**Kick-off: two-carriage linear axis**

Builders of packing and assembly lines want a ball screw linear axis module with two carriages that close and open about a fixed middle, to centre and clamp boxes and trays. They order in batches, 300 a year in all. It is a middle-priced product, serviced by line fitters with hand tools.

**Jaws.** Each carriage travels 175 mm. Carriage centres stand 560 mm apart open and 210 mm closed. A jaw plate bolts to each with six M6 screws, 37.5 mm apart in two rows 65 mm apart. Each carriage bears 15 kg. The jaws push at up to 100 mm above the plate's seat, with 300 N in all continuously and 900 N briefly.

**Pace.** 500 mm/s, and full travel in 0.6 s. Jaw positions repeat within 0.05 mm.

**Bed.** The axis lies flat, bolted from above into seven pairs of M5 holes, 68 mm across and 100 mm apart. The fixed middle is 345 mm past the first pair. A frame member stands 95 mm before that pair, at the motor end.

**Room.** 900 mm long, 190 mm wide, 85 mm high to the jaw plates; 10 kg at most.

**Motor.** The customers' standard servo: 200 W, 200 V, 3,000 rpm, 0.64 N m and three times that briefly, no brake. It is 60 mm square and 77 mm long, with a 50 mm pilot, four holes on a 70 mm circle and a shaft 14 × 30 mm. Its drive stands in the cabinet.

**Signals.** Open limit, home, and a closed limit that the user can set anywhere in the second half of travel, at 24 V.

**Surroundings.** A dry hall at 5 to 40 °C, where card dust and small chips fall from above. They must stay out of the guides. A runaway at full speed and load must end without metal striking metal.

We have milling, turning, grinding, sheet-metal work and assembly in house, with regular suppliers for castings, extrusions, mouldings, springs, rubber, heat treatment, finishing and standard drive parts.

---

## What the jaws ask of the drive
At 3,000 rpm, 500 mm/s needs a 10 mm lead. A 5 mm lead gives only 250 mm/s. With 0.95 for a belt and 0.9 for the screw, 10 mm gives 2π × 0.64 × 0.95 × 0.9 / 0.010 = 344 N for both carriages. A 20 mm lead would halve that to 172 N, below the 300 N asked. I rate the axis at 340 N, and 1,020 N at the motor's peak.

Accelerating at 3 m/s², a carriage covers 175 mm in 0.52 s. The 30 kg payload takes 90 N of that; carriages, screw and rotor bring it to about 200 N, by estimate.

The worst guide load in work comes when one jaw takes the whole peak, 100 mm above its seat. The lever to the screw is 177 − 41.5 = 135.5 mm, so the moment is 138 N m.

## One screw, two hands
Two motors could centre a box electronically, but the customer gives one. One screw with a right-hand and a left-hand half ties the carriages together mechanically. When the jaws clamp, the reactions pull the screw between the nuts in tension and largely cancel at its bearings.

I choose a rolled 16 × 10 screw of class C7. Its longest free length is 448 mm, between the nut flanges with the carriages open. Taken as simply supported there, the 13.4 mm root whirls at about 8,000 rpm.

Both flanges face the middle, so each carriage slips over its nut from the screw's end and no nut leaves its thread. The flanges are trimmed to 40 × 37 to pass inside the base.

An angular contact pair fixes the motor end. The far end floats in a 6000 bearing, because the aluminium base grows more with heat than the screw.

## Folding the motor beside the base
The frame member stands 95 mm before the first bolts. An in-line motor with its shaft is already 107 long. Folded beside the base, the belt box ends 83 mm before those bolts.

Two 20-tooth, 5 mm pitch pulleys and a 270 mm belt give exactly 85 between centres and leave 14 between motor and base. Peak belt pull is 1.92 / 0.0159 = 121 N. The motor slides 2.5 in and 1.5 out in its slots for fitting and tension.

## Guides inside a narrow body
The bed holes are 68 apart, and M5 heads leave 59.5 between them. Two bought miniature rails with carriages 27 wide would fill 54 before any wall is drawn. So I put hardened raceways straight into the base walls and the carriages. The base is at most 57 wide above its ledges and 82 below, where the ball rows lie in the thick part.

Each carriage has two rows of 23 loaded 4 mm balls, 42 apart, at 4.15 pitch. The grooves are gothic arches that touch at 45°, so each row takes load up and down. Leaving out the two balls at each end, which run in the eased part of the groove, the worst ball takes 138,000 / (2 × 0.707 × 263) = 371 N. Here 263 mm is the sum of the squared ball distances divided by the farthest. I estimate that a ball bears 1,400 N.

Balls return through acetal tubes and moulded caps. A wire keeps the loaded row in place while the carriage is out of the base.

## Base and carriage as extrusions
Base and carriage bodies are 6063-T6 extrusions. The base section brings the ledges, T-slots, magnet beds and raceway seats along its whole length; only the underside, ends, seats and holes are machined.

The raceways are 100Cr6, milled, hardened and ground. They slide into their seats, and aluminium lips are rolled down on their bevels. The grooves get a last grinding pass in place, both sides in one holding, because rolling may shift the bars.

The open carriage centre, a half body of 46, 6 of overtravel, a 20 buffer and an 18 spigot set the base's end 25 before the first bolts. Mirrored about the middle, that gives 740.

## Keeping chips out
Bellows would take up length at both ends of each carriage's travel. A 0.15 stainless strip takes none. Magnets hold it over the slot, and it rises 9 through each carriage over acetal ramps. At its tightest radius, 35, it bends to 193,000 × 0.15 / 70 = 414 MPa, which spring-temper 301 takes elastically. Fatigue isn't shown: each pass also bends it the other way, to 263 MPa at radius 55, so its life must be worked out. Rubber lips wipe the walls above the balls.

The carriage covers are acetal mouldings, with a rib in each nose that lays the strip down again.

## A runaway, and the signals
With the turning parts, about 62 kg moves at 0.5 m/s: ½ × 61.6 × 0.5² = 7.7 J. Urethane buffers meet the carriages 6 past each end of travel. I estimate that the outer pair is squeezed by 6.3 with the motor still pushing, where 8.6 are free before a cover nose meets a screw head. Going inward, one buffer on a post takes everything and is squeezed by 7.7.

One flag on carriage A cuts three slot sensors. Their brackets slide in the T-slot and pass over the bolt heads. The closed limit can be set from about 54 mm of travel upward. Sensors are wired so that a broken lead reads as tripped. Their leads lie on the ledge and end in M8 plugs; the two motor leads run under the motor. No cable moves with the carriages.

## End blocks, plates and small parts
At 300 a year, the end blocks, motor plate and belt cover are milled from 6061-T6, which needs no casting tool. Flag, clamps and brackets are laser-cut stainless. Ball screw, bearings, pulleys, belt, motor and sensors are bought.

## Building and servicing it
1. Fit the raceways, then build the carriages with their balls.
2. Slip the carriages over the nuts, and run screw and carriages into the base as one.
3. Fit the end blocks loosely, and the fixed bearings with their cap and locknut. The blocks float 0.25 each way. With the carriages open, each nut sets its block in line; then tighten, ream and dowel.
4. Lay the strip, and fit covers and flag.
5. Fit motor plate and motor, hook on the belt, and slide the flangeless screw pulley into its loop.
6. Tension the belt and close the box.

Grease goes in through a nipple in each carriage's side. To change the belt, two screws free the cover, the motor is slackened, and the screw pulley must come off. The cover needs 31 to come off and has 12 before the frame member, so the axis must first be unbolted; the buyer must be asked if that will do.

## Check against the brief
- **Travel and centres:** met; 175 each, 560 and 210.
- **Jaw holes, bed holes and motor flange:** met; six M6 at 37.5 × 65, seven M5 pairs at 68 × 100, pilot 50 and circle 70, as asked.
- **Speed:** met; 500 mm/s at 3,000 rpm.
- **Full travel:** 0.52 s calculated; to be tested with seal friction.
- **Push:** 344 N and 1,031 N calculated; to be tested, as the losses are assumed.
- **15 kg a carriage, push 100 mm up:** to be tested; the ball rating is an estimate.
- **Repeatability:** to be tested; the order must first limit the nuts' play, and the screw's growth, up to 0.007 per °C, be allowed for.
- **Room:** met; 814 long (826 with the looped leads) of 900, 172 wide of 190, 77 high of 85, and 83 of 95 before the first bolts.
- **Mass:** estimated at 8.3 kg against 10; to be weighed.
- **Signals:** met, once the closed limit is set (from 54; 87.5 asked) and the controller latches it: the flag is 16 long, a stop at 3 m/s² takes 42.
- **Dust, 5 to 40 °C, and a runaway:** to be tested; the buffers' blow on the guides is still to be calculated.
- **Cost:** not costed. Moulding tools for 600 covers a year are the first item to question.

Some weak spots stay open. The closed limit is delivered parked at the far end and protects nothing until the user sets it; it should ship 384 further in, where it trips 2 past full travel. Without a brake, clamping force ends with the power; the buyer has yet to say whether a box may then slip. The raceways are held only by their lips and may creep along their seats with heat; a pin to fix them must be added. The last grinding pass needs a wheel dressed to the groove's radius.

design.py (build123d, millimetres) builds the pieces and their assembly, and ends with product, the parts list, where each made piece names the folder of its shop programs. Its other words: bodies: what moves as one, the first standing still; joins: how the copies of a body hold; joints: a tree, each at 0 in the pose drawn; holds_by: the pair that keeps a setting, or hand, or load; couples: gears, screws, belts and cables; cables: drawn only; order: each copy with the way it comes from, and how far; show: about six seconds of the product at work; stands: false if it is held, hung or bolted down; mounted: what a wall, door or bench holds; bends: pressed aside as the other moves; in_place: wound, tied or threaded where it sits; carries: the load of its use; yearly: how many are made in a year; spec: the ratings, loads, sizes and flows of such a product; drives: what moves each axis; tools: tool points with their payload; unit: two parts of one bought reducer or screw; tolerances: datums, sizes and fits that matter, by piece. Part 1 of 2:

FILE: design.py
"""Twin-slider ball screw linear module, 82 wide: one folded servo closes two sliders about a fixed middle.

x runs along the base from its drive end, y toward the motor, z up from the underside.
Outlines are lists of corners (u, v) or (u, v, radius); a half outline is mirrored about u = 0.
"""

import math

from build123d import *


# ---------------------------------------------------------------- axes
LENGTH = 740
MIDDLE = LENGTH / 2
AXIS_Z = 41.5  # ball screw and motor
MOTOR_Y = 85
OPEN = 280  # from the middle to a slider's centre
SLIDER_X = (MIDDLE - OPEN, MIDDLE + OPEN)
STROKE = 175
OVERTRAVEL = 6  # from each end of the stroke to a buffer; the limit sensors trip within 3.2
LEAD = 10

# metric coarse threads: pitch, tap drill, clearance hole
PITCH = {2.5: 0.45, 3: 0.5, 4: 0.7, 5: 0.8, 6: 1}
CORE = {2.5: 2.05, 3: 2.5, 4: 3.3, 5: 4.2, 6: 5}
CLEAR = {2.5: 2.9, 3: 3.4, 4: 4.5, 5: 5.5}
M4_BORE, M4_SINK = 8, 4.5  # counterbore of an M4 cap screw
LEAD_IN = 0.5

# ---------------------------------------------------------------- ball guide
BALL = 4  # the grade is chosen at assembly for a light preload
BALL_Y, BALL_Z = 21, 15.5  # the loaded row
TURN_R = 4
RETURN_Y = BALL_Y - 2 * TURN_R
RETURN_D, TUBE_D, TUBE_BORE, TUBE_PORT, TUBE_MOUTH = 4.4, 5.5, 5.6, 1.5, 0.2  # the unloaded balls go back through a plastic tube
ROW_BALLS, ROW_PITCH, TURN_ANGLE = 23, 4.15, 31
BASE_RACE_T, SLIDER_RACE_T, RACE_H, SEAT_H = 4, 3.5, 7.92, 8
RACE_BEVEL = 1.4  # on both front edges of a raceway, for the lips that are rolled down on it
RACE_GAP = 0.6  # from the ball centres to a raceway's face
GROOVE_R, GROOVE_REACH, CONTACT_ANGLE = 0.52 * BALL, BALL / 2 + 0.005, 45  # each flank's radius, and its distance from the ball centres where they touch
GROOVE_SHIFT = (GROOVE_R - GROOVE_REACH) * math.sin(math.radians(CONTACT_ANGLE))  # of a flank's centre, across and outward
RUN_IN = [(0, 0.3), (1.5, 0.03), (7, 0)]  # bell mouth and crown at each end of a groove: distance from the end, and how far the flanks fall back
RELIEF_W, BASE_RELIEF, SLIDER_RELIEF = 1.5, 3.3, 2.4  # between the flanks: its width, and its floor from the ball centres
WIRE_D, WIRE_REACH, WIRE_BEND = 0.8, 2.7, 1.6  # the ball retainer runs in the base raceway's relief, so far from the ball centres
BASE_SEAT_Y, SLIDER_SEAT_Y = BALL_Y + RACE_GAP + BASE_RACE_T, BALL_Y - RACE_GAP - SLIDER_RACE_T


def race_seat(wall_y, back_y, rolled, stock):
    """Corners of a raceway's seat in a wall, from below. A roller sinks a V on each side of it, and that metal closes over the bar's bevels."""
    way, half = math.copysign(1, back_y - wall_y), SEAT_H / 2 - stock
    side = [(back_y - way * stock, half), (wall_y, half)]
    if rolled:
        lip = RACE_BEVEL + (SEAT_H - RACE_H) / 2 + RACE_GAP - abs(wall_y - BALL_Y)
        vee = lip / math.sqrt(2)
        side[1:] = [(wall_y + way * lip, half), (wall_y, half - lip), (wall_y, half + 0.3), (wall_y + way * vee, half + 0.3 + vee), (wall_y, half + 0.3 + 2 * vee)]
    return [(y, BALL_Z - z) for y, z in reversed(side)] + [(y, BALL_Z + z) for y, z in side]


# ---------------------------------------------------------------- base
BASE_Y, LEDGE_Z, WALL_Y, BAND_Y, BAND_Z, TOP_Z = 41, 36, 27.5, 28.5, 52.5, 62.5
LEDGE_CHAMFER, TOP_CHAMFER = 1.5, 0.7
RECESS_Y, RECESS_Z = 40, (9.5, 22.5)
TSLOT_Z, TSLOT_MOUTH, TSLOT_H, TSLOT_Y = 57.5, 3.6, 5.8, (24.4, 27)  # for DIN 562 M3 square nuts
ROOM_Y, FLOOR_Z, EAVE_Z, MOUTH_Y = 22, 6.5, 55, 18.5
MAGNET_Y, MAGNET_W, MAGNET_T = 21.5, 3, 1
HOLLOW_Y, HOLLOW_Z = (30.5, 37.5), (12, 25)  # in each wall
MOUNT_D, MOUNT_Y, MOUNT_X0, MOUNT_PITCH, MOUNT_COUNT = 5.5, 34, 25, 100, 7
MOUNT_HOLES = [(MOUNT_X0 + k * MOUNT_PITCH, s * MOUNT_Y) for s in (1, -1) for k in range(MOUNT_COUNT)]
END_SCREWS = [(s * 34, z) for s in (1, -1) for z in (7, 30)]
END_TAP, END_DRILL = 12.5, 15
# Each end block floats on its screws until the ball screw has found its line; then it is dowelled through
DOWEL_D, DOWEL_L, DOWEL_IN = 4, 16, 8
DOWEL_DRILL, DOWEL_DEPTH = 3.8, 10
DOWELS = [(s * 26, 30) for s in (1, -1)]


def mirrored(half):
    return half + [(-u, *rest) for u, *rest in reversed(half)]


def base_outline(rolled=True, stock=0.0):
    """The extrusion's section; stock is left on the underside and in the raceway seats."""
    bed = (MAGNET_Y - MAGNET_W / 2 - 0.1, MAGNET_Y + MAGNET_W / 2 + 0.1)
    return mirrored([
        (BASE_Y, -stock), (BASE_Y, RECESS_Z[0]), (RECESS_Y, RECESS_Z[0]), (RECESS_Y, RECESS_Z[1]), (BASE_Y, RECESS_Z[1]),
        (BASE_Y, LEDGE_Z - LEDGE_CHAMFER), (BASE_Y - LEDGE_CHAMFER, LEDGE_Z), (WALL_Y, LEDGE_Z), (WALL_Y, BAND_Z), (BAND_Y, BAND_Z),
        (BAND_Y, TSLOT_Z - TSLOT_MOUTH / 2), (TSLOT_Y[1], TSLOT_Z - TSLOT_MOUTH / 2), (TSLOT_Y[1], TSLOT_Z - TSLOT_H / 2), (TSLOT_Y[0], TSLOT_Z - TSLOT_H / 2),
        (TSLOT_Y[0], TSLOT_Z + TSLOT_H / 2), (TSLOT_Y[1], TSLOT_Z + TSLOT_H / 2), (TSLOT_Y[1], TSLOT_Z + TSLOT_MOUTH / 2), (BAND_Y, TSLOT_Z + TSLOT_MOUTH / 2),
        (BAND_Y, TOP_Z - TOP_CHAMFER), (BAND_Y - TOP_CHAMFER, TOP_Z), (bed[1], TOP_Z), (bed[1], TOP_Z - MAGNET_T), (bed[0], TOP_Z - MAGNET_T), (bed[0], TOP_Z),
        (MOUTH_Y, TOP_Z), (MOUTH_Y, EAVE_Z + ROOM_Y - MOUTH_Y), (ROOM_Y, EAVE_Z),
        *reversed(race_seat(ROOM_Y, BASE_SEAT_Y, rolled, stock)), (ROOM_Y, FLOOR_Z, 1)])


HOLLOWS = [[(s * HOLLOW_Y[i], HOLLOW_Z[j], 1.5) for i, j in ((0, 0), (1, 0), (1, 1), (0, 1))] for s in (1, -1)]

# ---------------------------------------------------------------- end blocks
BLOCK_Y, BLOCK_Z0, BLOCK_GRIP = 40, 0.5, 5  # grip: metal under the heads of the end screws
DRIVE_T, DRIVE_Y, DRIVE_LEDGE, DRIVE_TOP = 12, 32.5, 37, 72
DRIVE_OUTLINE = mirrored([(BLOCK_Y, BLOCK_Z0), (BLOCK_Y, DRIVE_LEDGE - 1), (BLOCK_Y - 1, DRIVE_LEDGE),
                          (DRIVE_Y, DRIVE_LEDGE, 2.1),  # the cutter's radius in the step
                          (DRIVE_Y, DRIVE_TOP - 2.5), (DRIVE_Y - 2.5, DRIVE_TOP)])
END_T = 16
# the cutter's radius in both steps
END_OUTLINE = mirrored([(BLOCK_Y, BLOCK_Z0), (BLOCK_Y, LEDGE_Z - 1), (BLOCK_Y - 1, LEDGE_Z), (WALL_Y, LEDGE_Z, 2.6), (WALL_Y, BAND_Z - 2, 2.6), (BAND_Y, BAND_Z),
                        (BAND_Y, TOP_Z - TOP_CHAMFER), (BAND_Y - TOP_CHAMFER, TOP_Z)])
NOTCH_L, NOTCH_Y = 7, 25.2  # where nuts enter the T-slots
SPIGOT_L, SPIGOT_PLAY = 18, 0.7  # carries bearing, buffer and strip clamp inside the base
SPIGOT_OUTLINE = mirrored([(ROOM_Y - SPIGOT_PLAY, FLOOR_Z + SPIGOT_PLAY, 2), (ROOM_Y - SPIGOT_PLAY, EAVE_Z - SPIGOT_PLAY),
                           (MOUTH_Y - SPIGOT_PLAY, EAVE_Z - SPIGOT_PLAY + ROOM_Y - MOUTH_Y, 6.5), (MOUTH_Y - SPIGOT_PLAY, TOP_Z)])

# ---------------------------------------------------------------- screw and its bearings
SCREW_D, SCREW_BALL, SCREW_ROOT, PLAIN_MIDDLE = 16, 3.3, 13.4, 20
SHOULDER_X = 10  # from each end of the base
FIXED = (12, 28, 8)  # 7001 angular contact pair
FLOATING = (10, 26, 8)  # 6000
FIXED_X = SHOULDER_X - 2 * FIXED[2]
FLOATING_SEAT, FLOATING_DEPTH, PASSAGE_D = 26.02, 22, 22
CAP_D, CAP_T, CAP_BORE, CAP_GAP, CAP_PCD, CAP_PLAY = 44, 4, 23, 0.5, 36, 0.04  # the gap lets it clamp outer rings that are 0.12 narrow each
CAP_NOSE = FIXED_X + DRIVE_T + CAP_GAP
SPACER_D, SPACER_BORE, SPACER_L = 16.8, 12.05, 9
LOCKNUT_D, LOCKNUT_AF, LOCKNUT_L = 22, 19, 8
LOCKNUT_X = FIXED_X - SPACER_L
# The nuts are ordered with the screw, to a drawing: barrel diameter and bolt circle of DIN 69051 16 x 10, the flange trimmed to pass in the base.
NUT_D, NUT_L, FLANGE_D, FLANGE_T, FLANGE_FLATS, NUT_PCD = 28, 66, 48, 10, (40, 37), 38
NUT_WAIST = (31, 61)  # from the flange; it meets the grease way from either end of a slider
NUT_WAYS = (1, -1)  # both flanges face the middle, so that the sliders slip over the nuts from the screw's ends


def around(pcd, u=0, v=AXIS_Z):
    """Four places at 45 degrees on a circle."""
    step = round(pcd / 2 * math.sin(math.radians(45)), 3)
    return [(u + i * step, v + j * step) for i, j in ((1, 1), (-1, 1), (-1, -1), (1, -1))]


CAP_SCREWS, NUT_SCREWS = around(CAP_PCD), around(NUT_PCD)
CAP_TAP, CAP_DRILL, NUT_TAP, NUT_DRILL = 7, 8.5, 11.5, 14

# ---------------------------------------------------------------- belt box and motor
BOX_R, BOX_END, BOX_CHAMFER, PLATE_T, PLATE_SEAM, BELT_COVER_L = 30.5, 116.5, 2, 10, 0.3, 36
BOX_OUTLINE = [(y, AXIS_Z + s * z) for s in (-1, 1) for y, z in [
    (BOX_END, BOX_R - BOX_CHAMFER), (BOX_END - BOX_CHAMFER, BOX_R), (BOX_CHAMFER - BOX_R, BOX_R), (-BOX_R, BOX_R - BOX_CHAMFER)][::s]]
PLATE_SCREWS = [(i * 23, AXIS_Z + j * 21) for i, j in ((1, 1), (-1, 1), (-1, -1), (1, -1))]
# The belt cover's screws come from behind, where a driver passes over the ledge, into a post inside the belt's loop
POST_Y, POST_Z, POST_L, POST_W = 45, 48, 19, 9
BELT_COVER_SCREWS = [(POST_Y + s * (POST_L - POST_W) / 2, POST_Z) for s in (1, -1)]
PIN_D, PIN_L, PIN_OUT, PIN_SLIP, PIN_DEPTH = 3, 12, 4, 3.2, 5  # two pins in the plate locate the cover
COVER_PINS = [(3.3 - BOX_R, AXIS_Z + s * (BOX_R - 3.3)) for s in (1, -1)]
SHORT_TAP, SHORT_DRILL = 7.7, 9.5
BELT_WALL, BELT_FLOOR, BELT_CORNER = 3.5, 3, 6.5
BELT_ROOM = [(y, AXIS_Z + s * (BOX_R - BELT_WALL), BELT_CORNER) for s in (1, -1) for y in (BELT_WALL - BOX_R, BOX_END - BELT_WALL)[::s]]
MOTOR_SIDE, MOTOR_L, MOTOR_FLANGE, MOTOR_BODY, MOTOR_RELIEF = 60, 77, 7, 57, 10
PILOT_D, PILOT_L, MOTOR_PCD, SHAFT_D, SHAFT_L = 50, 3, 70, 14, 30  # 60 mm servo flange
MOTOR_SCREWS = around(MOTOR_PCD, MOTOR_Y)
POWER_OUTLET, ENCODER_OUTLET, OUTLET_Z = 45, 69, -12  # along the motor, and their underside
SLACKEN, TIGHTEN = 2.5, 1.5  # the motor's travel in its slots; the belt needs 0.8 of take-up
PILOT_SLOT, NUT_SINK = 50.2, 5
NUT_POCKET = (SLACKEN + TIGHTEN + 8.4, 7.2, 2.1)  # length, width and corner radius: an M4 nut is 8.1 over its corners
PULLEY_TEETH, BELT_PITCH, BELT_W = 20, 5, 15  # HTD 5M
PULLEY_R = PULLEY_TEETH * BELT_PITCH / (2 * math.pi)
BELT_TEETH = PULLEY_TEETH + 2 * MOTOR_Y // BELT_PITCH
PULLEY_OD, PULLEY_FACE, PULLEY_RIM, PULLEY_RIM_T, HUB_D, HUB_L = 30.69, 17, 36, 1.5, 26, 8
PULLEY_L = HUB_L + 2 * PULLEY_RIM_T + PULLEY_FACE
BELT_X = -34
PULLEY_X = BELT_X + PULLEY_FACE / 2 + PULLEY_RIM_T  # the rim toward the plate
DRIVE_END_D = 10
SCREW_KEY, MOTOR_KEY = (3, 16, 1.8), (5, 20, 3)  # DIN 6885 A: side, length, depth in the shaft
SCREW_KEY_X, MOTOR_KEY_X = -42.5, -26.5

# ---------------------------------------------------------------- slider
SLIDER_L = 92
FACE_X = SLIDER_L / 2
TABLE_Y, TABLE_Z, DECK_Z, PAD_Z = 38.3, 63.5, 73, 77
PAD_L, PAD_PITCH, PAD_ROW, PAD_Y = 17, 37.5, 32.5, (27, 38)
PAD_HOLES = [(k * PAD_PITCH, s * PAD_ROW) for s in (1, -1) for k in (-1, 0, 1)]
COVER_SCREWS = [(k * PAD_PITCH / 2, s * PAD_ROW) for s in (1, -1) for k in (-1, 1)]
BODY_Y, BODY_Z, NECK_Y, CHANNEL_Z = 20.2, 8, 17.5, 70.5
SEAL_Z, SEAL_H, SEAL_DEPTH = 24.5, 2, 2.5
CORE_D = 26.5  # extruded, and bored for the nut
POCKET_X, POCKET_Z, POCKET_R = 26, 65.5, 3.5  # for the strip guides
GUIDE_SCREWS = [(32.5, s * 7) for s in (1, -1)]
GUIDE_TAP, GUIDE_DRILL, GUIDE_GRIP = 7, 8.3, 2
SIDE_Z, NIPPLE_X = 67.3, -12.5
FLAG_SCREWS = (-5, 5)
FLAG_TAP, FLAG_DRILL = 4.8, 6
NIPPLE_TAP, CROSS_DEPTH, RISER_DEPTH, PLUG_TAP, FEED_D = 5.2, 37.5, 58.5, 5.8, 2.5  # grease ways
PORT_ANGLE = 60  # between the grease ports of a return tube, which has a ring of them each side of its middle
TUBE_PORTS = [(math.cos(a), math.sin(a), way * NIPPLE_X) for way in (1, -1) for a in map(math.radians, range(0, 180, PORT_ANGLE))]
FLAG_W, FLAG_Z, FLAG_T, FLAG_R = 16, (52.5, 70.5), 1, 1


def slider_outline(rolled=True, stock=0.0):
    """The slider's extrusion; stock is left on the pads and in the raceway seats."""
    eave = EAVE_Z - 0.2
    return mirrored([
        (BODY_Y - 1, BODY_Z), (BODY_Y, BODY_Z + 1), *race_seat(BODY_Y, SLIDER_SEAT_Y, rolled, stock),
        (BODY_Y, SEAL_Z - SEAL_H / 2), (BODY_Y - SEAL_DEPTH, SEAL_Z - SEAL_H / 2), (BODY_Y - SEAL_DEPTH, SEAL_Z + SEAL_H / 2), (BODY_Y, SEAL_Z + SEAL_H / 2),
        (BODY_Y, eave), (NECK_Y, eave + BODY_Y - NECK_Y), (NECK_Y, TABLE_Z, 0.8), (TABLE_Y, TABLE_Z), (TABLE_Y, DECK_Z), (PAD_Y[1], DECK_Z),
        (PAD_Y[1], PAD_Z + stock), (PAD_Y[0], PAD_Z + stock), (PAD_Y[0], CHANNEL_Z)])


# return cap, about the middle of the turn
TURN_Y, TUBE_L = BALL_Y - TURN_R, SLIDER_L - 0.1
TURN_L, TURN_SIDES, TURN_HALF, TURN_EAR = 7.6, (-7.6, 4.3), 4.4, 7.3
TURN_SCREWS = [(-4.3, s * 4.75) for s in (1, -1)]
TURN_HOLE, TURN_TAP, TURN_DRILL = 2.7, 5.3, 6.5
TURN_PINS, TURN_PIN, TURN_PIN_HOLE = [(-1.1, s * 5.6) for s in (1, -1)], (1.95, 2), (2, 3)  # they centre the cap: diameter and length, and those of their holes
SCOOP_R, SCOOP_X = 1.75, 3.2  # reaches into the base raceway's groove
TONGUE_W, TONGUE_X, TONGUE_REACH = 1.1, 1.7, 2.25  # the scoop's tip runs in the relief behind the balls, which meet the turn's wall at 18 degrees
HOOK_Y, HOOK_X, HOOK_L, HOOK_HOLE = -5.5, 8.9, 3.7, (1, 3)  # the retainer wire's ends: where they enter, where the legs lie, their length; their holes
FORK_Y, FORK, FORK_SLOT = 2, (2, 3, 2.7), 0.9  # on the cap's back, it keeps the wire's leg level: place, size, slot
INNER_R, INNER_L = TURN_R - RETURN_D / 2, 6.6
TURN_OUTLINE = [(y, s * z, r) for s in (1, -1) for y, z, r in [(TURN_SIDES[1], TURN_HALF, 0.8), (0.5, TURN_HALF, 0.5), (0.5, TURN_EAR, 1.2), (TURN_SIDES[0], TURN_EAR, 2)][::s]]
LIP_REACH, LIP_ROOT = ROOM_Y - BODY_Y + 0.4, 1.1  # it leans 45 degrees, and the wall bends it back by 0.4
LIP_OUTLINE = [(0, -SEAL_H / 2), (SEAL_DEPTH, -SEAL_H / 2), (SEAL_DEPTH, SEAL_H / 2 - LIP_ROOT - 0.3), (SEAL_DEPTH + LIP_REACH, SEAL_H / 2 - LIP_ROOT - 0.3 + LIP_REACH),
               (SEAL_DEPTH + LIP_REACH - LIP_ROOT / 2, SEAL_H / 2 - LIP_ROOT / 2 - 0.3 + LIP_REACH), (SEAL_DEPTH + 0.3, SEAL_H / 2), (0, SEAL_H / 2)]

# slider cover
DRAFT = 1
COVER_X, COVER_Y, COVER_Z, COVER_T, SKIRT_T = 67.5, 40, 76, 1.5, 1.2
STRAIGHT_X, NOSE_Y, NOSE_R, NOSE_Z, COVER_STEP = 47.5, 35.5, 5, 71.3, 1
WINDOW_PLAY, COVER_BOSS, BUTTON_BORE, COVER_GRIP = 0.25, 9, 6.4, 1.3
SIDE_NOTCH, SIDE_NOTCH_Z = (-16, 9.5), 71.2
NOTCH_OUTLINE = [(SIDE_NOTCH[0] - 0.5, TABLE_Z - 1), (SIDE_NOTCH[1] + 0.5, TABLE_Z - 1), (SIDE_NOTCH[1], SIDE_NOTCH_Z, 1), (SIDE_NOTCH[0], SIDE_NOTCH_Z, 2)]
RELIEF_Y, RELIEF_H = 27, 0.8
PRESSER_X, PRESSER_Y, PRESSER_GAP = 63.6, 25, 0.3  # the rib that lays the strip down

# ---------------------------------------------------------------- dust strip
STRIP_W, STRIP_T, STRIP_SLOT = 52, 0.15, 5
ARCH_H, ARCH_FOOT, ARCH_R_FOOT, ARCH_R_CROWN, ARCH_ANGLE = 9, 63, 35, 55, math.radians(25)  # how it runs through a slider
ARCH_STRAIGHT = (ARCH_H - (ARCH_R_FOOT + ARCH_R_CROWN) * (1 - math.cos(ARCH_ANGLE))) / math.sin(ARCH_ANGLE)
ARCH_CROWN = ARCH_FOOT - (ARCH_R_FOOT + ARCH_R_CROWN) * math.sin(ARCH_ANGLE) - ARCH_STRAIGHT * math.cos(ARCH_ANGLE)
GUIDE_X, GUIDE_Y = (POCKET_X + 0.6, FACE_X), PAD_Y[0] - 0.2
GUIDE_CELLS, GUIDE_CELL = (-18.5, 0, 18.5), ((12, 4.5, 12), 8.5, 2.5)  # cored from below: widths, length, depth
CLAMP_L, CLAMP_T, CLAMP_R = 10, 1.5, 2
CLAMP_SCREWS = [(CLAMP_L / 2, s * 15) for s in (1, -1)]
CLAMP_TAP, CLAMP_DRILL = 7.3, 8.5

# ---------------------------------------------------------------- stops
# A coast from full speed with full payload brings 7.7 J. It squeezes the two outer buffers by 4.9 (6.3 with the motor pushing), where 8.6 are free,
# or the inner one, between the sliders, by 6.5 (7.7).
BUFFER_D, BUFFER_Z, BUFFER_STUD, BUFFER_TAP, BUFFER_DRILL = 14, 15, 6, 7.2, 9
BUFFER_L = SLIDER_X[0] - FACE_X - OVERTRAVEL - SPIGOT_L
STOP_AF, STOP_L = 12, 2 * (OPEN - STROKE - FACE_X - OVERTRAVEL) - BUFFER_L
STOP_X, STUD_L, STOP_TAP, STOP_DRILL = SLIDER_X[0] + FACE_X, 14, 8.5, 10

# ---------------------------------------------------------------- sensors
BRACKET_L, BRACKET_T, BRACKET_BEND, BRACKET_R = 53, 1.5, 1.5, 1.5
BRACKET_TOP, SHELF_Z, SHELF_Y = 61.5, 44.2, 46.5
BRACKET_SCREWS = (-23, 23)
SENSOR_Y, SENSOR_PITCH, SENSOR_X, SPARE_X = TABLE_Y + FLAG_T / 2, 7, 23, 3.5
# tapped three pitches deep in the sheet, which strips at 3 kN; a sensor's screw pulls 0.9
SHELF_HOLES = [(x, -SENSOR_Y + s * SENSOR_PITCH / 2) for x in (-SENSOR_X, -SPARE_X, SPARE_X, SENSOR_X) for s in (1, -1)]
BRACKETS = [(62.5, -1), (62.5 + BRACKET_L, 1), (675.5, 1)]  # centre, and the way the sensor's pins point
SENSOR_W, SENSOR_TAB, SENSOR_PINS, SENSOR_PIN_Z = 13.6, 3, 24, 3.2
SENSOR_END, SENSOR_PIN, SENSOR_PIN_PITCH = 17.7, (1, 0.5), 2.54
SENSOR_KEY = (3.8, 1.5, (1.5, 2, 0.8))  # a notch under the pins that lets the plug on one way only: across, height, size
SENSOR_PLUG, SENSOR_BOOT, LEAD_D, M8_PLUG_D = (10, 13, 4.4), 5, 2.2, 9.5
# The third sensor is the closing limit. It is delivered parked at the far end, and slid along its T-slot to suit the jaws:
# moved by 384, it is cut by slider A's flag 2 past the full stroke, 4 before the buffer.

# ---------------------------------------------------------------- helpers
LOW = (Align.CENTER, Align.CENTER, Align.MIN)
HIGH = (Align.CENTER, Align.CENTER, Align.MAX)


def shape(corners):
    if sum(a[0] * b[1] - a[1] * b[0] for a, b in zip(corners, corners[1:] + corners[:1])) < 0:
        corners = corners[::-1]
    with BuildSketch() as sketch:
        Polygon(*[c[:2] for c in corners], align=None)
        for u, v, *radius in corners:
            if radius:
                fillet(sketch.vertices().sort_by_distance((u, v, 0))[0], radius[0])
    return sketch.sketch


def facing(at, way):
    """A place whose z axis points that way."""
    return Location(Plane(origin=at, z_dir=way))


def ends(x, way, spots):
    """Places (y, z) on the face at x that looks along way * X."""
    return [facing((x, y, z), (way, 0, 0)) for y, z in spots]


def tops(z, spots, way=1):
    return [facing((x, y, z), (0, 0, way)) for x, y in spots]


def drilled(places, d, depth, lead_in=0):
    with Locations(*places):
        Cylinder(d / 2, depth, align=HIGH, mode=Mode.SUBTRACT)
        if lead_in:
            Cone(d / 2 - lead_in, d / 2 + lead_in, 2 * lead_in, align=HIGH, mode=Mode.SUBTRACT)


def tapped(places, size, thread, depth=None):
    drilled(places, size, thread)
    if depth:
        drilled(places, CORE[size], depth)


def drill_point(places, d, depth, angle):
    with Locations(*[place * Location((0, 0, -depth)) for place in places]):
        Cone(0, d / 2, d / 2 / math.tan(math.radians(angle / 2)), align=HIGH, mode=Mode.SUBTRACT)


def turned(profile):
    """A solid of revolution about X, from points (x, radius)."""
    with BuildPart() as part:
        with BuildSketch():
            Polygon(*profile, align=None)
        revolve(axis=Axis.X)
    return part.part


def keyway(x, shaft_d, key):
    side, length, depth = key
    with BuildSketch(Plane.XY.offset(shaft_d / 2 - depth)) as slot:
        with Locations((x, 0)):
            SlotOverall(length, side)
    extrude(slot.sketch, amount=side, mode=Mode.SUBTRACT)


# ---------------------------------------------------------------- made pieces: frame
def make_base(rolled=True):
    with BuildPart() as base:
        with BuildSketch(Plane.YZ):
            add(shape(base_outline(rolled)))
            for hollow in HOLLOWS:
                add(shape(hollow), mode=Mode.SUBTRACT)
        extrude(amount=LENGTH)
        drilled(tops(LEDGE_Z, MOUNT_HOLES), MOUNT_D, LEDGE_Z)
        for x, way in ((0, -1), (LENGTH, 1)):
            tapped(ends(x, way, END_SCREWS), 4, END_TAP, END_DRILL)
            drilled(ends(x, way, DOWELS), DOWEL_D, DOWEL_DEPTH)
            drill_point(ends(x, way, DOWELS), DOWEL_DRILL, DOWEL_DEPTH, 118)
    return base.part


def groove_flank(length):
    """A flank of the gothic arch along its own axis, as (x, radius)."""
    end = [(length / 2 - x, GROOVE_R + back) for x, back in RUN_IN]
    return [(-x, r) for x, r in end] + end[::-1]


def raceway(length, thickness, relief):
    """Hardened bar along X, its back on z = 0 and the ball groove on top"""
    ball_z = thickness + RACE_GAP
    with BuildPart() as bar:
        with BuildSketch(Plane.YZ):
            add(shape(mirrored([(RACE_H / 2, 0), (RACE_H / 2, thickness - RACE_BEVEL), (RACE_H / 2 - RACE_BEVEL, thickness)])))
            with Locations((0, ball_z)):
                Rectangle(RELIEF_W, 2 * relief, mode=Mode.SUBTRACT)
        extrude(amount=length / 2, both=True)
        for side in (1, -1):
            centre = (0, -side * GROOVE_SHIFT, ball_z + GROOVE_SHIFT)
            with BuildSketch(Plane(origin=centre, x_dir=(1, 0, 0), z_dir=(0, 1, 0))):
                add(shape([(-length / 2, 0), *groove_flank(length), (length / 2, 0)]))
            revolve(axis=Axis(centre, (side, 0, 0)), revolution_arc=90, mode=Mode.SUBTRACT)
    return bar.part


BASE_RACE_L, SLIDER_RACE_L = MIDDLE - 1, SLIDER_L - 0.1  # each slider has its own pair in the base


def make_base_raceway():
    return raceway(BASE_RACE_L, BASE_RACE_T, BASE_RELIEF)


def make_slider_raceway():
    return raceway(SLIDER_RACE_L, SLIDER_RACE_T, SLIDER_RELIEF)


def end_block(outline, thickness, way):
    """What both blocks share: x = 0 meets the base, and the spigot points along way * X."""
    with BuildPart() as block:
        with BuildSketch(Plane.YZ):
            add(shape(outline))
        extrude(amount=thickness, dir=(-way, 0, 0))
        chamfer(block.faces().sort_by(Axis.X)[0 if way > 0 else -1].edges(), LEAD_IN)
        with BuildSketch(Plane.YZ):
            add(shape(SPIGOT_OUTLINE))
        extrude(amount=SPIGOT_L, dir=(way, 0, 0))
        chamfer(block.faces().sort_by(Axis.X)[-1 if way > 0 else 0].edges(), LEAD_IN)
        drilled(ends(-way * thickness, -way, END_SCREWS), CLEAR[4], thickness)
        drilled(ends(-way * thickness, -way, END_SCREWS), M4_BORE, thickness - BLOCK_GRIP)
        drilled(ends(-way * thickness, -way, DOWELS), DOWEL_D, thickness, 0.3)
        tapped(ends(way * SPIGOT_L, way, [(0, BUFFER_Z)]), 4, BUFFER_TAP, BUFFER_DRILL)
        tapped(tops(TOP_Z, [(way * x, y) for x, y in CLAMP_SCREWS]), 3, CLAMP_TAP, CLAMP_DRILL)
    return block.part


def make_drive_block():
    with BuildPart() as block:
        add(end_block(DRIVE_OUTLINE, DRIVE_T, 1))
        drilled(ends(-DRIVE_T, -1, [(0, AXIS_Z)]), FIXED[1], DRIVE_T + SHOULDER_X, LEAD_IN)  # H7 seat of the bearing pair
        drilled(ends(-DRIVE_T, -1, [(0, AXIS_Z)]), PASSAGE_D, DRIVE_T + SPIGOT_L)
        tapped(ends(-DRIVE_T, -1, CAP_SCREWS), 3, CAP_TAP, CAP_DRILL)
        tapped(ends(-DRIVE_T, -1, PLATE_SCREWS), 4, SHORT_TAP, SHORT_DRILL)
    return block.part


def make_end_block():
    with BuildPart() as block:
        add(end_block(END_OUTLINE, END_T, -1))
        drilled(ends(-SPIGOT_L, -1, [(0, AXIS_Z)]), FLOATING_SEAT, FLOATING_DEPTH, LEAD_IN)  # the 6000 bearing floats in it
        with BuildSketch(Plane.YZ):
            with Locations(*[(s * (NOTCH_Y + TSLOT_H / 2), TSLOT_Z) for s in (1, -1)]):
                SlotCenterToCenter(TSLOT_H, TSLOT_H)
        extrude(amount=NOTCH_L, mode=Mode.SUBTRACT)
    return block.part


def make_centre_stop():
    """Hexagon post on slider A that carries the inner buffer toward slider B"""
    with BuildPart() as post:
        with BuildSketch(Plane.YZ):
            RegularPolygon(STOP_AF / 2, 6, major_radius=False)
        extrude(amount=STOP_L)
        for x, way in ((0, -1), (STOP_L, 1)):
            tapped(ends(x, way, [(0, 0)]), 4, STOP_TAP, STOP_DRILL)
    return post.part


def make_bearing_cap():
    """Clamps the outer rings and centres the motor plate; z = 0 is its outer face"""
    with BuildPart() as cap:
        Cylinder((CAP_D - CAP_PLAY) / 2, CAP_T, align=LOW)
        Cylinder((FIXED[1] - CAP_PLAY) / 2, CAP_T + CAP_NOSE, align=LOW)
        chamfer([cap.faces().sort_by(Axis.Z)[k].edges()[0] for k in (0, -1)], LEAD_IN)
        Hole(CAP_BORE / 2)
        with Locations(*around(CAP_PCD, 0, 0)):
            Hole(CLEAR[3] / 2)
    return cap.part


def make_bearing_spacer():
    """Between the locknut and the inner rings"""
    with BuildPart() as spacer:
        Cylinder(SPACER_D / 2, SPACER_L, align=LOW)
        Hole(SPACER_BORE / 2)
        chamfer(spacer.edges().filter_by(GeomType.CIRCLE), 0.3)
    return spacer.part


def make_motor_plate():
    """x = 0 lies on the drive block."""
    shift, travel = (TIGHTEN - SLACKEN) / 2, TIGHTEN + SLACKEN
    with BuildPart() as plate:
        with BuildSketch(Plane.YZ):
            add(shape(BOX_OUTLINE))
        extrude(amount=-PLATE_T)
        chamfer(plate.faces().sort_by(Axis.X)[0].edges(), PLATE_SEAM)
        with BuildSketch(Plane.YZ):
            with Locations((MOTOR_Y + shift, AXIS_Z)):  # the motor slides here to tension the belt
                SlotCenterToCenter(travel, PILOT_SLOT)
            with Locations(*[(y + shift, z) for y, z in MOTOR_SCREWS]):
                SlotCenterToCenter(travel, CLEAR[4])
        extrude(amount=-PLATE_T, mode=Mode.SUBTRACT)
        with BuildSketch(Plane.YZ.offset(-PLATE_T)):  # pockets that keep the motor's nuts from turning
            with Locations(*[(y + shift, z) for y, z in MOTOR_SCREWS]):
                RectangleRounded(*NUT_POCKET)
        extrude(amount=NUT_SINK, mode=Mode.SUBTRACT)
        drilled(ends(0, 1, [(0, AXIS_Z)]), CAP_D, PLATE_T, LEAD_IN)
        for x, way, spots in ((-PLATE_T, -1, PLATE_SCREWS), (0, 1, BELT_COVER_SCREWS)):
            drilled(ends(x, way, spots), CLEAR[4], PLATE_T)
            drilled(ends(x, way, spots), M4_BORE, M4_SINK)
        drilled(ends(-PLATE_T, -1, COVER_PINS), PIN_D, PLATE_T, 0.3)
    return plate.part


def make_belt_cover():
    """x = 0 lies on the motor plate."""
    with BuildPart() as cover:
        with BuildSketch(Plane.YZ):
            add(shape(BOX_OUTLINE))
        extrude(amount=-BELT_COVER_L)
        chamfer(cover.faces().sort_by(Axis.X)[0].edges(), BOX_CHAMFER)
        with BuildSketch(Plane.YZ):
            add(shape(BELT_ROOM))
            with Locations((POST_Y, POST_Z)):
                Rectangle(POST_L, POST_W, mode=Mode.SUBTRACT)
        extrude(amount=BELT_FLOOR - BELT_COVER_L, dir=(1, 0, 0), mode=Mode.SUBTRACT)
        tapped(ends(0, 1, BELT_COVER_SCREWS), 4, SHORT_TAP, SHORT_DRILL)
        drilled(ends(0, 1, COVER_PINS), PIN_SLIP, PIN_DEPTH, 0.3)
    return cover.part


def strip_line(lift):
    """The strip's underside (lift = 0) or top (lift = its thickness), as runs of (x, z): two points a line, three an arc."""
    def crown(a):
        return ARCH_CROWN + (ARCH_R_CROWN + lift) * math.sin(a), ARCH_H - ARCH_R_CROWN + (ARCH_R_CROWN + lift) * math.cos(a)

    def foot(a):
        return ARCH_FOOT - (ARCH_R_FOOT - lift) * math.sin(a), ARCH_R_FOOT - (ARCH_R_FOOT - lift) * math.cos(a)

    down = [[crown(k * ARCH_ANGLE / 2) for k in (0, 1, 2)], [foot(k * ARCH_ANGLE / 2) for k in (2, 1, 0)]]
    up = [[(-x, z) for x, z in reversed(arc)] for arc in reversed(down)]
    runs, last = [], (0, lift)
    for centre in SLIDER_X:
        for arc in up + down:
            arc = [(centre + x, z) for x, z in arc]
            runs += [[last, arc[0]], arc]
            last = arc[-1]
    return runs + [[last, (LENGTH, lift)]]


def make_dust_strip():
    """Drawn as it lies with the sliders open; the two arches travel with them."""
    with BuildPart() as strip:
        with BuildSketch(Plane.XZ):
            with BuildLine():
                for run in strip_line(0) + strip_line(STRIP_T) + [[(x, 0), (x, STRIP_T)] for x in (0, LENGTH)]:
                    Line(*run) if len(run) == 2 else ThreePointArc(*run)
            make_face()
        extrude(amount=STRIP_W / 2, both=True)
        with BuildSketch():
            with Locations(*[(at, y) for x, y in CLAMP_SCREWS for at in (x, LENGTH - x)]):
                SlotOverall(STRIP_SLOT, CLEAR[3])
        extrude(amount=1, both=True, mode=Mode.SUBTRACT)
    return strip.part


def make_strip_clamp():
    with BuildPart() as clamp:
        with BuildSketch():
            RectangleRounded(CLAMP_L, STRIP_W, CLAMP_R)
            with Locations(*[(0, y) for _, y in CLAMP_SCREWS]):
                Circle(CLEAR[3] / 2, mode=Mode.SUBTRACT)
        extrude(amount=CLAMP_T)
    return clamp.part


def make_sensor_bracket():
    under, outside = SHELF_Z - BRACKET_T, -BAND_Y - BRACKET_T
    with BuildPart() as bracket:
        with BuildSketch(Plane.YZ):
            add(shape([(-BAND_Y, BRACKET_TOP), (outside, BRACKET_TOP), (outside, SHELF_Z, BRACKET_BEND), (-SHELF_Y, SHELF_Z), (-SHELF_Y, under), (-BAND_Y, under, BRACKET_BEND + BRACKET_T)]))
        extrude(amount=BRACKET_L / 2, both=True)
        fillet(bracket.edges().filter_by(Axis.Z).group_by(Axis.Y)[0] + bracket.edges().filter_by(Axis.Y).group_by(Axis.Z)[-1], BRACKET_R)
        drilled([facing((x, outside, TSLOT_Z), (0, -1, 0)) for x in BRACKET_SCREWS], CLEAR[3], BRACKET_T)
        tapped(tops(SHELF_Z, SHELF_HOLES), 3, BRACKET_T)
    return bracket.part


# ---------------------------------------------------------------- made pieces: slider
TURN_HOLES, TURN_PIN_HOLES = ([(s * (TURN_Y + y), BALL_Z + z) for s in (1, -1) for y, z in spots] for spots in (TURN_SCREWS, TURN_PINS))


def make_slider_body(rolled=True):
    with BuildPart() as body:
        with BuildSketch(Plane.YZ):
            add(shape(slider_outline(rolled)))
            with Locations((RETURN_Y, BALL_Z), (-RETURN_Y, BALL_Z)):
                Circle(TUBE_BORE / 2, mode=Mode.SUBTRACT)
        extrude(amount=FACE_X, both=True)
        with Locations(*[(s * PAD_PITCH / 2, 0, DECK_Z) for s in (1, -1)]):  # leaves six pads
            Box(PAD_PITCH - PAD_L, 2 * TABLE_Y, PAD_Z, align=LOW, mode=Mode.SUBTRACT)
        with BuildSketch(Plane.XY.offset(POCKET_Z)):
            with Locations(*[(s * FACE_X, 0) for s in (1, -1)]):
                RectangleRounded(2 * (FACE_X - POCKET_X), 2 * PAD_Y[0], POCKET_R)
        extrude(amount=PAD_Z, mode=Mode.SUBTRACT)
        drilled(tops(PAD_Z, PAD_HOLES), 6, PAD_Z - TABLE_Z, LEAD_IN)  # M6
        tapped(tops(DECK_Z, COVER_SCREWS), 3, DECK_Z - TABLE_Z)
        for way in (1, -1):
            tapped(tops(POCKET_Z, [(way * x, y) for x, y in GUIDE_SCREWS]), 3, GUIDE_TAP, GUIDE_DRILL)
            tapped(ends(way * FACE_X, way, TURN_HOLES), 2.5, TURN_TAP, TURN_DRILL)
            drilled(ends(way * FACE_X, way, TURN_PIN_HOLES), *TURN_PIN_HOLE)
            drilled(ends(way * FACE_X, way, [(0, AXIS_Z)]), NUT_D, FACE_X, LEAD_IN)  # H7; the ball nut goes in from either end
            tapped(ends(way * FACE_X, way, NUT_SCREWS), 5, NUT_TAP, NUT_DRILL)
        tapped(ends(FACE_X, 1, [(0, BUFFER_Z)]), 4, STOP_TAP, STOP_DRILL)  # for the centre stop
        tapped([facing((x, -TABLE_Y, SIDE_Z), (0, -1, 0)) for x in FLAG_SCREWS], 2.5, FLAG_TAP, FLAG_DRILL)
        # grease goes from the nipple across, down round the nut and on into both return bores
        cross, riser = [facing((NIPPLE_X, -TABLE_Y, SIDE_Z), (0, -1, 0))], tops(BODY_Z, [(NIPPLE_X, 0)], -1)
        tapped(cross, 4, NIPPLE_TAP, CROSS_DEPTH)
        drill_point(cross, CORE[4], CROSS_DEPTH, 118)
        tapped(riser, 6, PLUG_TAP, RISER_DEPTH)
        drill_point(riser, CORE[6], RISER_DEPTH, 140)
        drilled([facing((NIPPLE_X, -SLIDER_SEAT_Y, BALL_Z), (0, -1, 0))], FEED_D, 2 * SLIDER_SEAT_Y)
    return body.part


def turn_channel():
    """The room that the balls and the ball guide take in a return cap."""
    r = RETURN_D / 2
    with BuildPart() as room:
        with BuildSketch(Plane.XZ):
            with BuildLine():
                Polyline((TURN_R, r), (0, r + 0.1), (0, -r - 0.1), (TURN_R, -r))
                ThreePointArc((TURN_R, -r), (TURN_R + r, 0), (TURN_R, r))
            make_face()
        revolve(axis=Axis.Z)
        Cylinder(INNER_R + 0.04, INNER_L + 0.2)
        Cylinder(1.2, INNER_L + 1)  # room for the ball guide's gate mark
    return room.part


def make_return_cap():
    """Turns the balls from the loaded row into the return bore; x = 0 lies on the slider"""
    with BuildPart() as cap:
        with BuildSketch(Plane.YZ):
            add(shape(TURN_OUTLINE))
        extrude(amount=TURN_L, dir=(1, 0, 0), taper=DRAFT)
        with Locations(facing((SCOOP_X, TURN_R, 0), (1, 0, 0))):
            Cone(SCOOP_R, SCOOP_R - 0.1, TURN_L - SCOOP_X, align=LOW)
        with Locations((TONGUE_X, TURN_R, 0)):
            Box(TURN_L - TONGUE_X, TONGUE_REACH, TONGUE_W, align=(Align.MIN, Align.MIN, Align.CENTER))
        add(turn_channel(), mode=Mode.SUBTRACT)
        with Locations(*ends(0, -1, TURN_PINS)):
            Cylinder(TURN_PIN[0] / 2, TURN_PIN[1], align=LOW)
        chamfer(cap.edges().group_by(Axis.X)[0], 0.3)
        drilled(ends(TURN_L, 1, TURN_SCREWS), TURN_HOLE, TURN_L)
        drilled(ends(TURN_L, 1, [(HOOK_Y, 0)]), *HOOK_HOLE)
        with Locations((TURN_L, FORK_Y, 0)):
            Box(*FORK, align=(Align.MIN, Align.CENTER, Align.CENTER))
        with Locations((HOOK_X - WIRE_D / 2, FORK_Y, 0)):
            Box(*FORK[:2], FORK_SLOT, align=(Align.MIN, Align.CENTER, Align.CENTER), mode=Mode.SUBTRACT)
    return cap.part


def retainer_path():
    """Corners (x, y) of the retainer wire, from hook to hook; y = 0 is its long run."""
    x, y = FACE_X + HOOK_X, HOOK_Y - TURN_R - WIRE_REACH
    return mirrored([(x, 0), (x, y), (x - HOOK_L, y)][::-1])


def make_ball_retainer():
    """Spring wire that keeps a loaded row in its groove while the slider is out of the base"""
    with BuildPart() as wire:
        with BuildLine() as path:
            FilletPolyline(*retainer_path(), radius=WIRE_BEND)
        with BuildSketch(Plane(origin=(*retainer_path()[0], 0), z_dir=(1, 0, 0))):
            Circle(WIRE_D / 2)
        sweep(path=path.line)
    return wire.part


def make_ball_guide():
    """Half-round inside of the turn, trapped between return cap and slider"""
    with BuildPart() as guide:
        Cylinder(INNER_R, INNER_L)
        split(bisect_by=Plane.YZ)
    return guide.part


def make_return_tube():
    """Lines a return bore, along z; either end first and at any turn, a port meets the grease way"""
    with BuildPart() as tube:
        Cylinder(TUBE_D / 2, TUBE_L)
        Hole(RETURN_D / 2)
        chamfer(tube.edges().filter_by(GeomType.CIRCLE).group_by(SortBy.RADIUS)[0], TUBE_MOUTH)
        drilled([facing((i * TUBE_D / 2, j * TUBE_D / 2, z), (i, j, 0)) for i, j, z in TUBE_PORTS], TUBE_PORT, TUBE_D)
    return tube.part


def make_lip_seal():
    """Wipes the base wall above the loaded row"""
    with BuildPart() as seal:
        with BuildSketch(Plane.YZ):
            add(shape(LIP_OUTLINE))
        extrude(amount=FACE_X, both=True)
    return seal.part


def guide_cells():
    widths, length, depth = GUIDE_CELL
    with BuildPart() as cells:
        for y, width in zip(GUIDE_CELLS, widths):
            with BuildSketch():
                with Locations((GUIDE_SCREWS[0][0], y)):
                    RectangleRounded(length, width, 1)
            extrude(amount=depth, taper=2 * DRAFT)
    return cells.part


def make_strip_guide():
    """The ramp that lifts the dust strip over the slider; z = 0 lies in the slider's pocket"""
    with BuildPart() as guide:
        with BuildSketch():
            add(shape([(GUIDE_X[0], -GUIDE_Y, POCKET_R), (GUIDE_X[1], -GUIDE_Y, 1), (GUIDE_X[1], GUIDE_Y, 1), (GUIDE_X[0], GUIDE_Y, POCKET_R)]))
        extrude(amount=ARCH_H, taper=DRAFT)
        with Locations(facing((ARCH_CROWN, 0, TOP_Z + ARCH_H - ARCH_R_CROWN - POCKET_Z), (0, 1, 0))):
            Cylinder(ARCH_R_CROWN, 2 * TABLE_Y, mode=Mode.INTERSECT)
        add(guide_cells(), mode=Mode.SUBTRACT)
        drilled(tops(ARCH_H, GUIDE_SCREWS), CLEAR[3], ARCH_H)
        with Locations(*tops(GUIDE_GRIP, GUIDE_SCREWS)):
            Cone(BUTTON_BORE / 2, BUTTON_BORE / 2 + 0.1, 5, align=LOW, mode=Mode.SUBTRACT)
    return guide.part


def cover_form(wall=0.0):
    """The slider cover's outside, or with a wall the room under it."""
    side, top = (SKIRT_T, COVER_T) if wall else (0, 0)
    plan = [(STRAIGHT_X, COVER_Y - side), (COVER_X - side, NOSE_Y - side, NOSE_R - side)]
    plan += [(x, -y, *r) for x, y, *r in reversed(plan)]
    roof = [(COVER_X + 1, TABLE_Z), (COVER_X + 1, NOSE_Z - top - 0.2), (STRAIGHT_X + 0.1 - side / 4, COVER_Z - COVER_STEP - top + side / 6), (STRAIGHT_X - 0.7 - side / 6, COVER_Z - top)]
    with BuildPart() as form:
        with BuildSketch(Plane.XY.offset(TABLE_Z)):
            add(shape(mirrored(plan)))
        extrude(amount=PAD_Z - TABLE_Z, dir=(0, 0, 1), taper=DRAFT)
        with BuildSketch(Plane.XZ.offset(COVER_Y + 1)):
            add(shape(mirrored(roof)))
        extrude(amount=2 * COVER_Y + 2, dir=(0, 1, 0), mode=Mode.INTERSECT)
    return form.part


def cover_windows():
    with BuildPart() as windows:
        with Locations(*[(x, y, DECK_Z) for x, y in PAD_HOLES]):
            Box(PAD_L + 2 * WINDOW_PLAY, PAD_Y[1] - PAD_Y[0] + 2 * WINDOW_PLAY, COVER_Z - DECK_Z, align=LOW)
    return windows.part


def cover_chamfers():
    with BuildPart() as chamfers:
        with Locations(*[(0, s * COVER_Y, COVER_Z) for s in (1, -1)]):
            Box(2 * COVER_X, 1.1, 1.1, rotation=(45, 0, 0))
    return chamfers.part


def make_slider_cover():
    with BuildPart() as cover:
        add(cover_form())
        add(cover_chamfers(), mode=Mode.SUBTRACT)
        add(cover_form(COVER_T), mode=Mode.SUBTRACT)
        with Locations(*tops(DECK_Z, COVER_SCREWS)):
            Cone(COVER_BOSS / 2, COVER_BOSS / 2 + 0.1, COVER_Z - DECK_Z - 1, align=LOW)
        for way in (1, -1):
            with BuildSketch(Plane.XY.offset(TOP_Z + STRIP_T + PRESSER_GAP)):
                with Locations((way * PRESSER_X, 0)):
                    Rectangle(0.9, 2 * PRESSER_Y)
            extrude(amount=NOSE_Z - TOP_Z - PRESSER_GAP - 0.4, taper=-DRAFT)
        add(cover_windows(), mode=Mode.SUBTRACT)
        drilled(tops(COVER_Z, COVER_SCREWS), CLEAR[3], COVER_Z - DECK_Z)
        drilled(tops(COVER_Z, COVER_SCREWS), BUTTON_BORE, COVER_Z - DECK_Z - COVER_GRIP)
        with BuildSketch(Plane.XZ.offset(TABLE_Y)):  # notch for the flag and the grease nipple
            add(shape(NOTCH_OUTLINE))
        extrude(amount=3, dir=(0, -1, 0), mode=Mode.SUBTRACT)
        with Locations(*[(s * COVER_X, 0, TABLE_Z) for s in (1, -1)]):  # the strip passes under each nose
            Box(4, 2 * RELIEF_Y, 2 * RELIEF_H, mode=Mode.SUBTRACT)
    return cover.part


def make_flag():
    """Lies flat; y = 0 is the line of its screws."""
    with BuildPart() as flag:
        with BuildSketch():
            with Locations((0, sum(FLAG_Z) / 2 - SIDE_Z)):
                RectangleRounded(FLAG_W, FLAG_Z[1] - FLAG_Z[0], FLAG_R)
            with Locations(*[(x, 0) for x in FLAG_SCREWS]):
                Circle(CLEAR[2.5] / 2, mode=Mode.SUBTRACT)
        extrude(amount=FLAG_T)
    return flag.part


# ---------------------------------------------------------------- bought units
def thread_turn(left):
    """One lead of the rolled ball thread, along X."""
    r = (SCREW_ROOT + SCREW_BALL) / 2
    with BuildPart() as groove:
        with BuildSketch(Plane(origin=(r, 0, 0), z_dir=(0, 1, 0))):
            Circle(SCREW_BALL / 2)
        sweep(path=Edge.make_helix(LEAD, LEAD, r, lefthand=left), is_frenet=True)
    with BuildPart() as turn:
        Cylinder(SCREW_D / 2, LEAD, rotation=(0, 0, 90), align=LOW)
        for k in (-1, 0, 1):
            with Locations((0, 0, k * LEAD)):
                add(groove.part, mode=Mode.SUBTRACT)
    return turn.part.rotate(Axis.Y, 90)

def make_ball_screw():
    """Right hand at the motor end, left hand at the far end; ends machined to order"""
    j, k, end = FIXED[0] / 2, FLOATING[0] / 2, LENGTH - SHOULDER_X
    tip, clip = PULLEY_X - PULLEY_L - 0.5, end + FLOATING[2]
    turns = round((MIDDLE - PLAIN_MIDDLE / 2 - SHOULDER_X) / LEAD)
    with BuildPart() as screw:
        add(turned([(tip, 0), (tip, DRIVE_END_D / 2 - LEAD_IN), (tip + LEAD_IN, DRIVE_END_D / 2), (PULLEY_X, DRIVE_END_D / 2), (PULLEY_X, j - LEAD_IN), (PULLEY_X + LEAD_IN, j),
                    (SHOULDER_X, j), (SHOULDER_X, 0)]))
        keyway(SCREW_KEY_X, DRIVE_END_D, SCREW_KEY)
        with Locations(facing((MIDDLE, 0, 0), (1, 0, 0))):
            Cylinder(SCREW_ROOT / 2 - 0.2, PLAIN_MIDDLE)
        add(turned([(end, 0), (end, k), (clip, k), (clip, k - 0.2), (clip + 1.1, k - 0.2), (clip + 1.1, k), (clip + 3 - LEAD_IN, k), (clip + 3, k - LEAD_IN), (clip + 3, 0)]))
        for start, left in ((SHOULDER_X, False), (MIDDLE + PLAIN_MIDDLE / 2, True)):
            turn = thread_turn(left)
            with Locations(*[(start + n * LEAD, 0, 0) for n in range(turns)]):
                add(turn, clean=False)
    return screw.part


def make_ball_nut():
    """x = 0 is the seat of the flange; right and left hand look alike outside"""
    r, bore, (near, far) = NUT_D / 2 - 0.01, SCREW_D / 2 + 0.04, NUT_WAIST
    with BuildPart() as nut:
        add(turned([(-FLANGE_T + 1, bore), (-FLANGE_T + 1, bore + 3), (-FLANGE_T, bore + 3), (-FLANGE_T, FLANGE_D / 2), (0, FLANGE_D / 2), (0, r),
                    (near, r), (near, r - 0.7), (far, r - 0.7), (far, r), (NUT_L - 0.8, r), (NUT_L, r - 0.8), (NUT_L, bore + 3), (NUT_L - 1, bore + 3), (NUT_L - 1, bore)]))
        Box(4 * NUT_L, *FLANGE_FLATS, mode=Mode.INTERSECT)
        drilled(ends(0, 1, around(NUT_PCD, 0, 0)), CLEAR[5], FLANGE_T)
        drilled(tops(r, [(near + 2.5, 0)]), 2, r)
    return nut.part


def bearing_ring(sizes, outer):
    """Stands on z = 0; the outer ring includes the balls and the seals."""
    bore, outside, width = sizes
    with BuildPart() as ring:
        Cylinder(outside / 2 if outer else bore / 2 + 2.55, width, align=LOW)
        if outer:
            chamfer(ring.edges().filter_by(GeomType.CIRCLE), 0.3)
        Hole(bore / 2 + 2.85 if outer else bore / 2)
    return ring.part


def make_locknut():
    with BuildPart() as nut:
        Cylinder(LOCKNUT_D / 2, LOCKNUT_L, align=LOW)
        Box(LOCKNUT_AF, LOCKNUT_AF, LOCKNUT_L, align=LOW, mode=Mode.INTERSECT)
        Hole(FIXED[0] / 2)
        drilled([facing((LOCKNUT_AF / 2, 0, LOCKNUT_L / 2), (1, 0, 0))], 3, LOCKNUT_AF / 2)
    return nut.part


def make_circlip():
    """DIN 471, 10 x 1"""
    with BuildPart() as ring:
        with BuildSketch():
            with Locations((0, 0.36)):
                Circle(6.24)
            with Locations((-2.7, -2.9), (2.7, -2.9)):
                Rectangle(3, 8, align=(Align.CENTER, Align.MAX))
            Circle(8.1, mode=Mode.INTERSECT)
            Circle(4.8, mode=Mode.SUBTRACT)
            Rectangle(2.4, 12, align=(Align.CENTER, Align.MAX), mode=Mode.SUBTRACT)
            with Locations((-2.7, -6), (2.7, -6)):
                Circle(0.75, mode=Mode.SUBTRACT)
        extrude(amount=1)
    return ring.part


def pulley(bore, key, flanged):
    """HTD 5M; the hub's end lies on z = 0, the keyway toward +x; the one without flanges slides into the belt's loop"""
    groove = shape([(0.3, 1.62), (-2.16, 1.52, 1.45), (-2.16, -1.52, 1.45), (0.3, -1.62)])
    with BuildPart() as wheel:
        with BuildSketch(Plane.XY.offset(HUB_L)):
            Circle(PULLEY_OD / 2)
            with PolarLocations(PULLEY_OD / 2, PULLEY_TEETH, start_angle=180 / PULLEY_TEETH):
                add(groove, mode=Mode.SUBTRACT)
        extrude(amount=PULLEY_L - HUB_L)
        if flanged:
            with Locations((0, 0, HUB_L), (0, 0, PULLEY_L - PULLEY_RIM_T)):
                Cylinder(PULLEY_RIM / 2, PULLEY_RIM_T, align=LOW)
        Cylinder(HUB_D / 2, HUB_L, align=LOW)
        Hole(bore / 2)
        Box(key_top(bore, key) + 0.2, key[0], PULLEY_L, align=(Align.MIN, Align.CENTER, Align.MIN), mode=Mode.SUBTRACT)
        drilled([facing((i * HUB_D / 2, j * HUB_D / 2, HUB_L / 2), (i, j, 0)) for i, j in ((1, 0), (0, 1))], 4, HUB_D / 2)
    return wheel.part


def key_top(shaft_d, key):
    return shaft_d / 2 - key[2] + key[0]


def make_key(key):
    with BuildPart() as bar:
        with BuildSketch():
            SlotOverall(key[1], key[0])
        extrude(amount=key[0])
    return bar.part


def make_belt():
    """Round the screw pulley at the origin and the motor pulley on +x"""
    def on_loop(s, h):
        half = MOTOR_Y + math.pi * PULLEY_R
        back, s = divmod(s, half)
        turn = max(s - MOTOR_Y, 0) / PULLEY_R
        x, y = min(s, MOTOR_Y) + (PULLEY_R + h) * math.sin(turn), (PULLEY_R + h) * math.cos(turn)
        return (MOTOR_Y - x, -y) if back else (x, y)

    flank = [(0.55, -2.45), (1.05, -2.1), (1.4, -1.5), (1.7, -0.57)]
    tooth = [(-u, h) for u, h in reversed(flank)] + flank
    with BuildPart() as belt:
        with BuildSketch():
            with Locations((MOTOR_Y / 2, 0)):
                SlotCenterToCenter(MOTOR_Y, 2 * (PULLEY_R + 1.17))
            Polygon(*[on_loop((k + 0.5) * BELT_PITCH + u, h) for k in range(BELT_TEETH) for u, h in tooth][::-1], align=None, mode=Mode.SUBTRACT)
        extrude(amount=BELT_W / 2, both=True)
    return belt.part


ROTOR = [(-SHAFT_L, 0), (-SHAFT_L, SHAFT_D / 2 - LEAD_IN), (LEAD_IN - SHAFT_L, SHAFT_D / 2), (14, SHAFT_D / 2), (14, 14), (46, 14), (46, 5), (66, 5), (66, 15), (68, 15), (68, 0)]
ROTOR_ROOM = [(-PILOT_L, 0), (-PILOT_L, SHAFT_D / 2 + 0.03), (13.95, SHAFT_D / 2 + 0.03), (13.95, 14.4), (46.05, 14.4), (46.05, 5.03), (65, 5.03), (65, 16), (69, 16), (69, 0)]


def make_motor_case():
    """x = 0 is the face of the flange."""
    a, b = MOTOR_SIDE / 2, MOTOR_SIDE / 2 - MOTOR_RELIEF

    def fourfold(corner):
        return [(u * c - v * s, u * s + v * c, *r) for c, s in ((1, 0), (0, 1), (-1, 0), (0, -1)) for u, v, *r in corner]

    with BuildPart() as case:
        for corner, length in (([(a, a - 3.5), (a - 3.5, a)], MOTOR_FLANGE), ([(a, b), (b, b, 4.5), (b, a)], MOTOR_BODY),
                               ([(a, 12.5), (24.5, 12.5), (22, 15.5), (22, 19.5), (19.5, 22), (15.5, 22), (12.5, 24.5), (12.5, a)], MOTOR_L)):
            with BuildSketch(Plane.YZ):
                add(shape(fourfold(corner)))
            extrude(amount=length)
        with BuildSketch(Plane.YZ.offset(MOTOR_BODY + 3)):  # lugs of the encoder cap
            for turn, reach in enumerate((16, 20, 16, 20)):
                add(shape([(12, 21), (reach, 21), (reach, a, 3), (12, a)]), rotation=90 * turn)
        extrude(amount=3.5)
        with Locations(*ends(MOTOR_BODY, 1, fourfold([(16, 26), (26, 16)]))):  # heads of the tie screws
            Cylinder(2.7, 3, align=LOW)
        with Locations(facing((0, 0, 0), (-1, 0, 0))):
            Cylinder(PILOT_D / 2, PILOT_L, align=LOW)
        for x, size in ((POWER_OUTLET, (18, 10.5, 24)), (ENCODER_OUTLET, (14, 10.5, 12))):
            with Locations((x, a, OUTLET_Z)):
                Box(*size, align=(Align.CENTER, Align.MIN, Align.MIN))
        drilled(ends(0, -1, around(MOTOR_PCD, 0, 0)), CLEAR[4], MOTOR_FLANGE)
        add(turned(ROTOR_ROOM), mode=Mode.SUBTRACT)
    return case.part


def make_motor_rotor():
    """Shaft, magnet drum and encoder disc"""
    with BuildPart() as rotor:
        add(turned(ROTOR))
        keyway(MOTOR_KEY_X + DRIVE_T, SHAFT_D, MOTOR_KEY)
    return rotor.part


def make_plug(rows):
    """Latching plug with rows x rows contacts; its lead enters at x = 0"""
    side = 4.2 * rows + 1.4
    with BuildPart() as plug:
        Box(24, side, side, align=(Align.MIN, Align.CENTER, Align.MIN))
        with Locations((17, 0, side)):
            Box(10, 3, 1.5, align=LOW)
        with BuildSketch(Plane.YZ.offset(24)):
            with Locations((0, side / 2)):
                with GridLocations(4.2, 4.2, rows, rows):
                    Rectangle(3.2, 3.2)
        extrude(amount=-9, mode=Mode.SUBTRACT)
    return plug.part


def make_lead_plug():
    """Moulded male M8 x 1 plug to IEC 61076-2-104; its lead enters at x = 0"""
    r = M8_PLUG_D / 2
    with BuildPart() as plug:
        add(turned([(0, 0), (0, 2.2), (8, 3.2), (8, r - 0.4), (21, r - 0.4), (21, r), (28, r), (28, 4), (34, 4), (34, 0)]))
        with BuildSketch(Plane.YZ.offset(34)):
            Circle(2.9)
            with Locations((-1.7, 0), (1.7, 0), (0, 1.7)):
                Circle(0.5, mode=Mode.SUBTRACT)
        extrude(amount=-6, mode=Mode.SUBTRACT)
    return plug.part


def sensor_pins(mode, grip=0.0):
    with Locations((SENSOR_PINS, 0, SENSOR_PIN_Z)):
        with GridLocations(0, SENSOR_PIN_PITCH, 1, 4):
            Box(SENSOR_PINS - SENSOR_END, *(side - grip for side in SENSOR_PIN), align=(Align.MAX, Align.CENTER, Align.CENTER), mode=mode)


def sensor_key(mode, play=0.0):
    y, z, size = SENSOR_KEY
    with Locations((SENSOR_END, y, z)):
        Box(*(side + play for side in size), align=(Align.MAX, Align.CENTER, Align.CENTER), mode=mode)
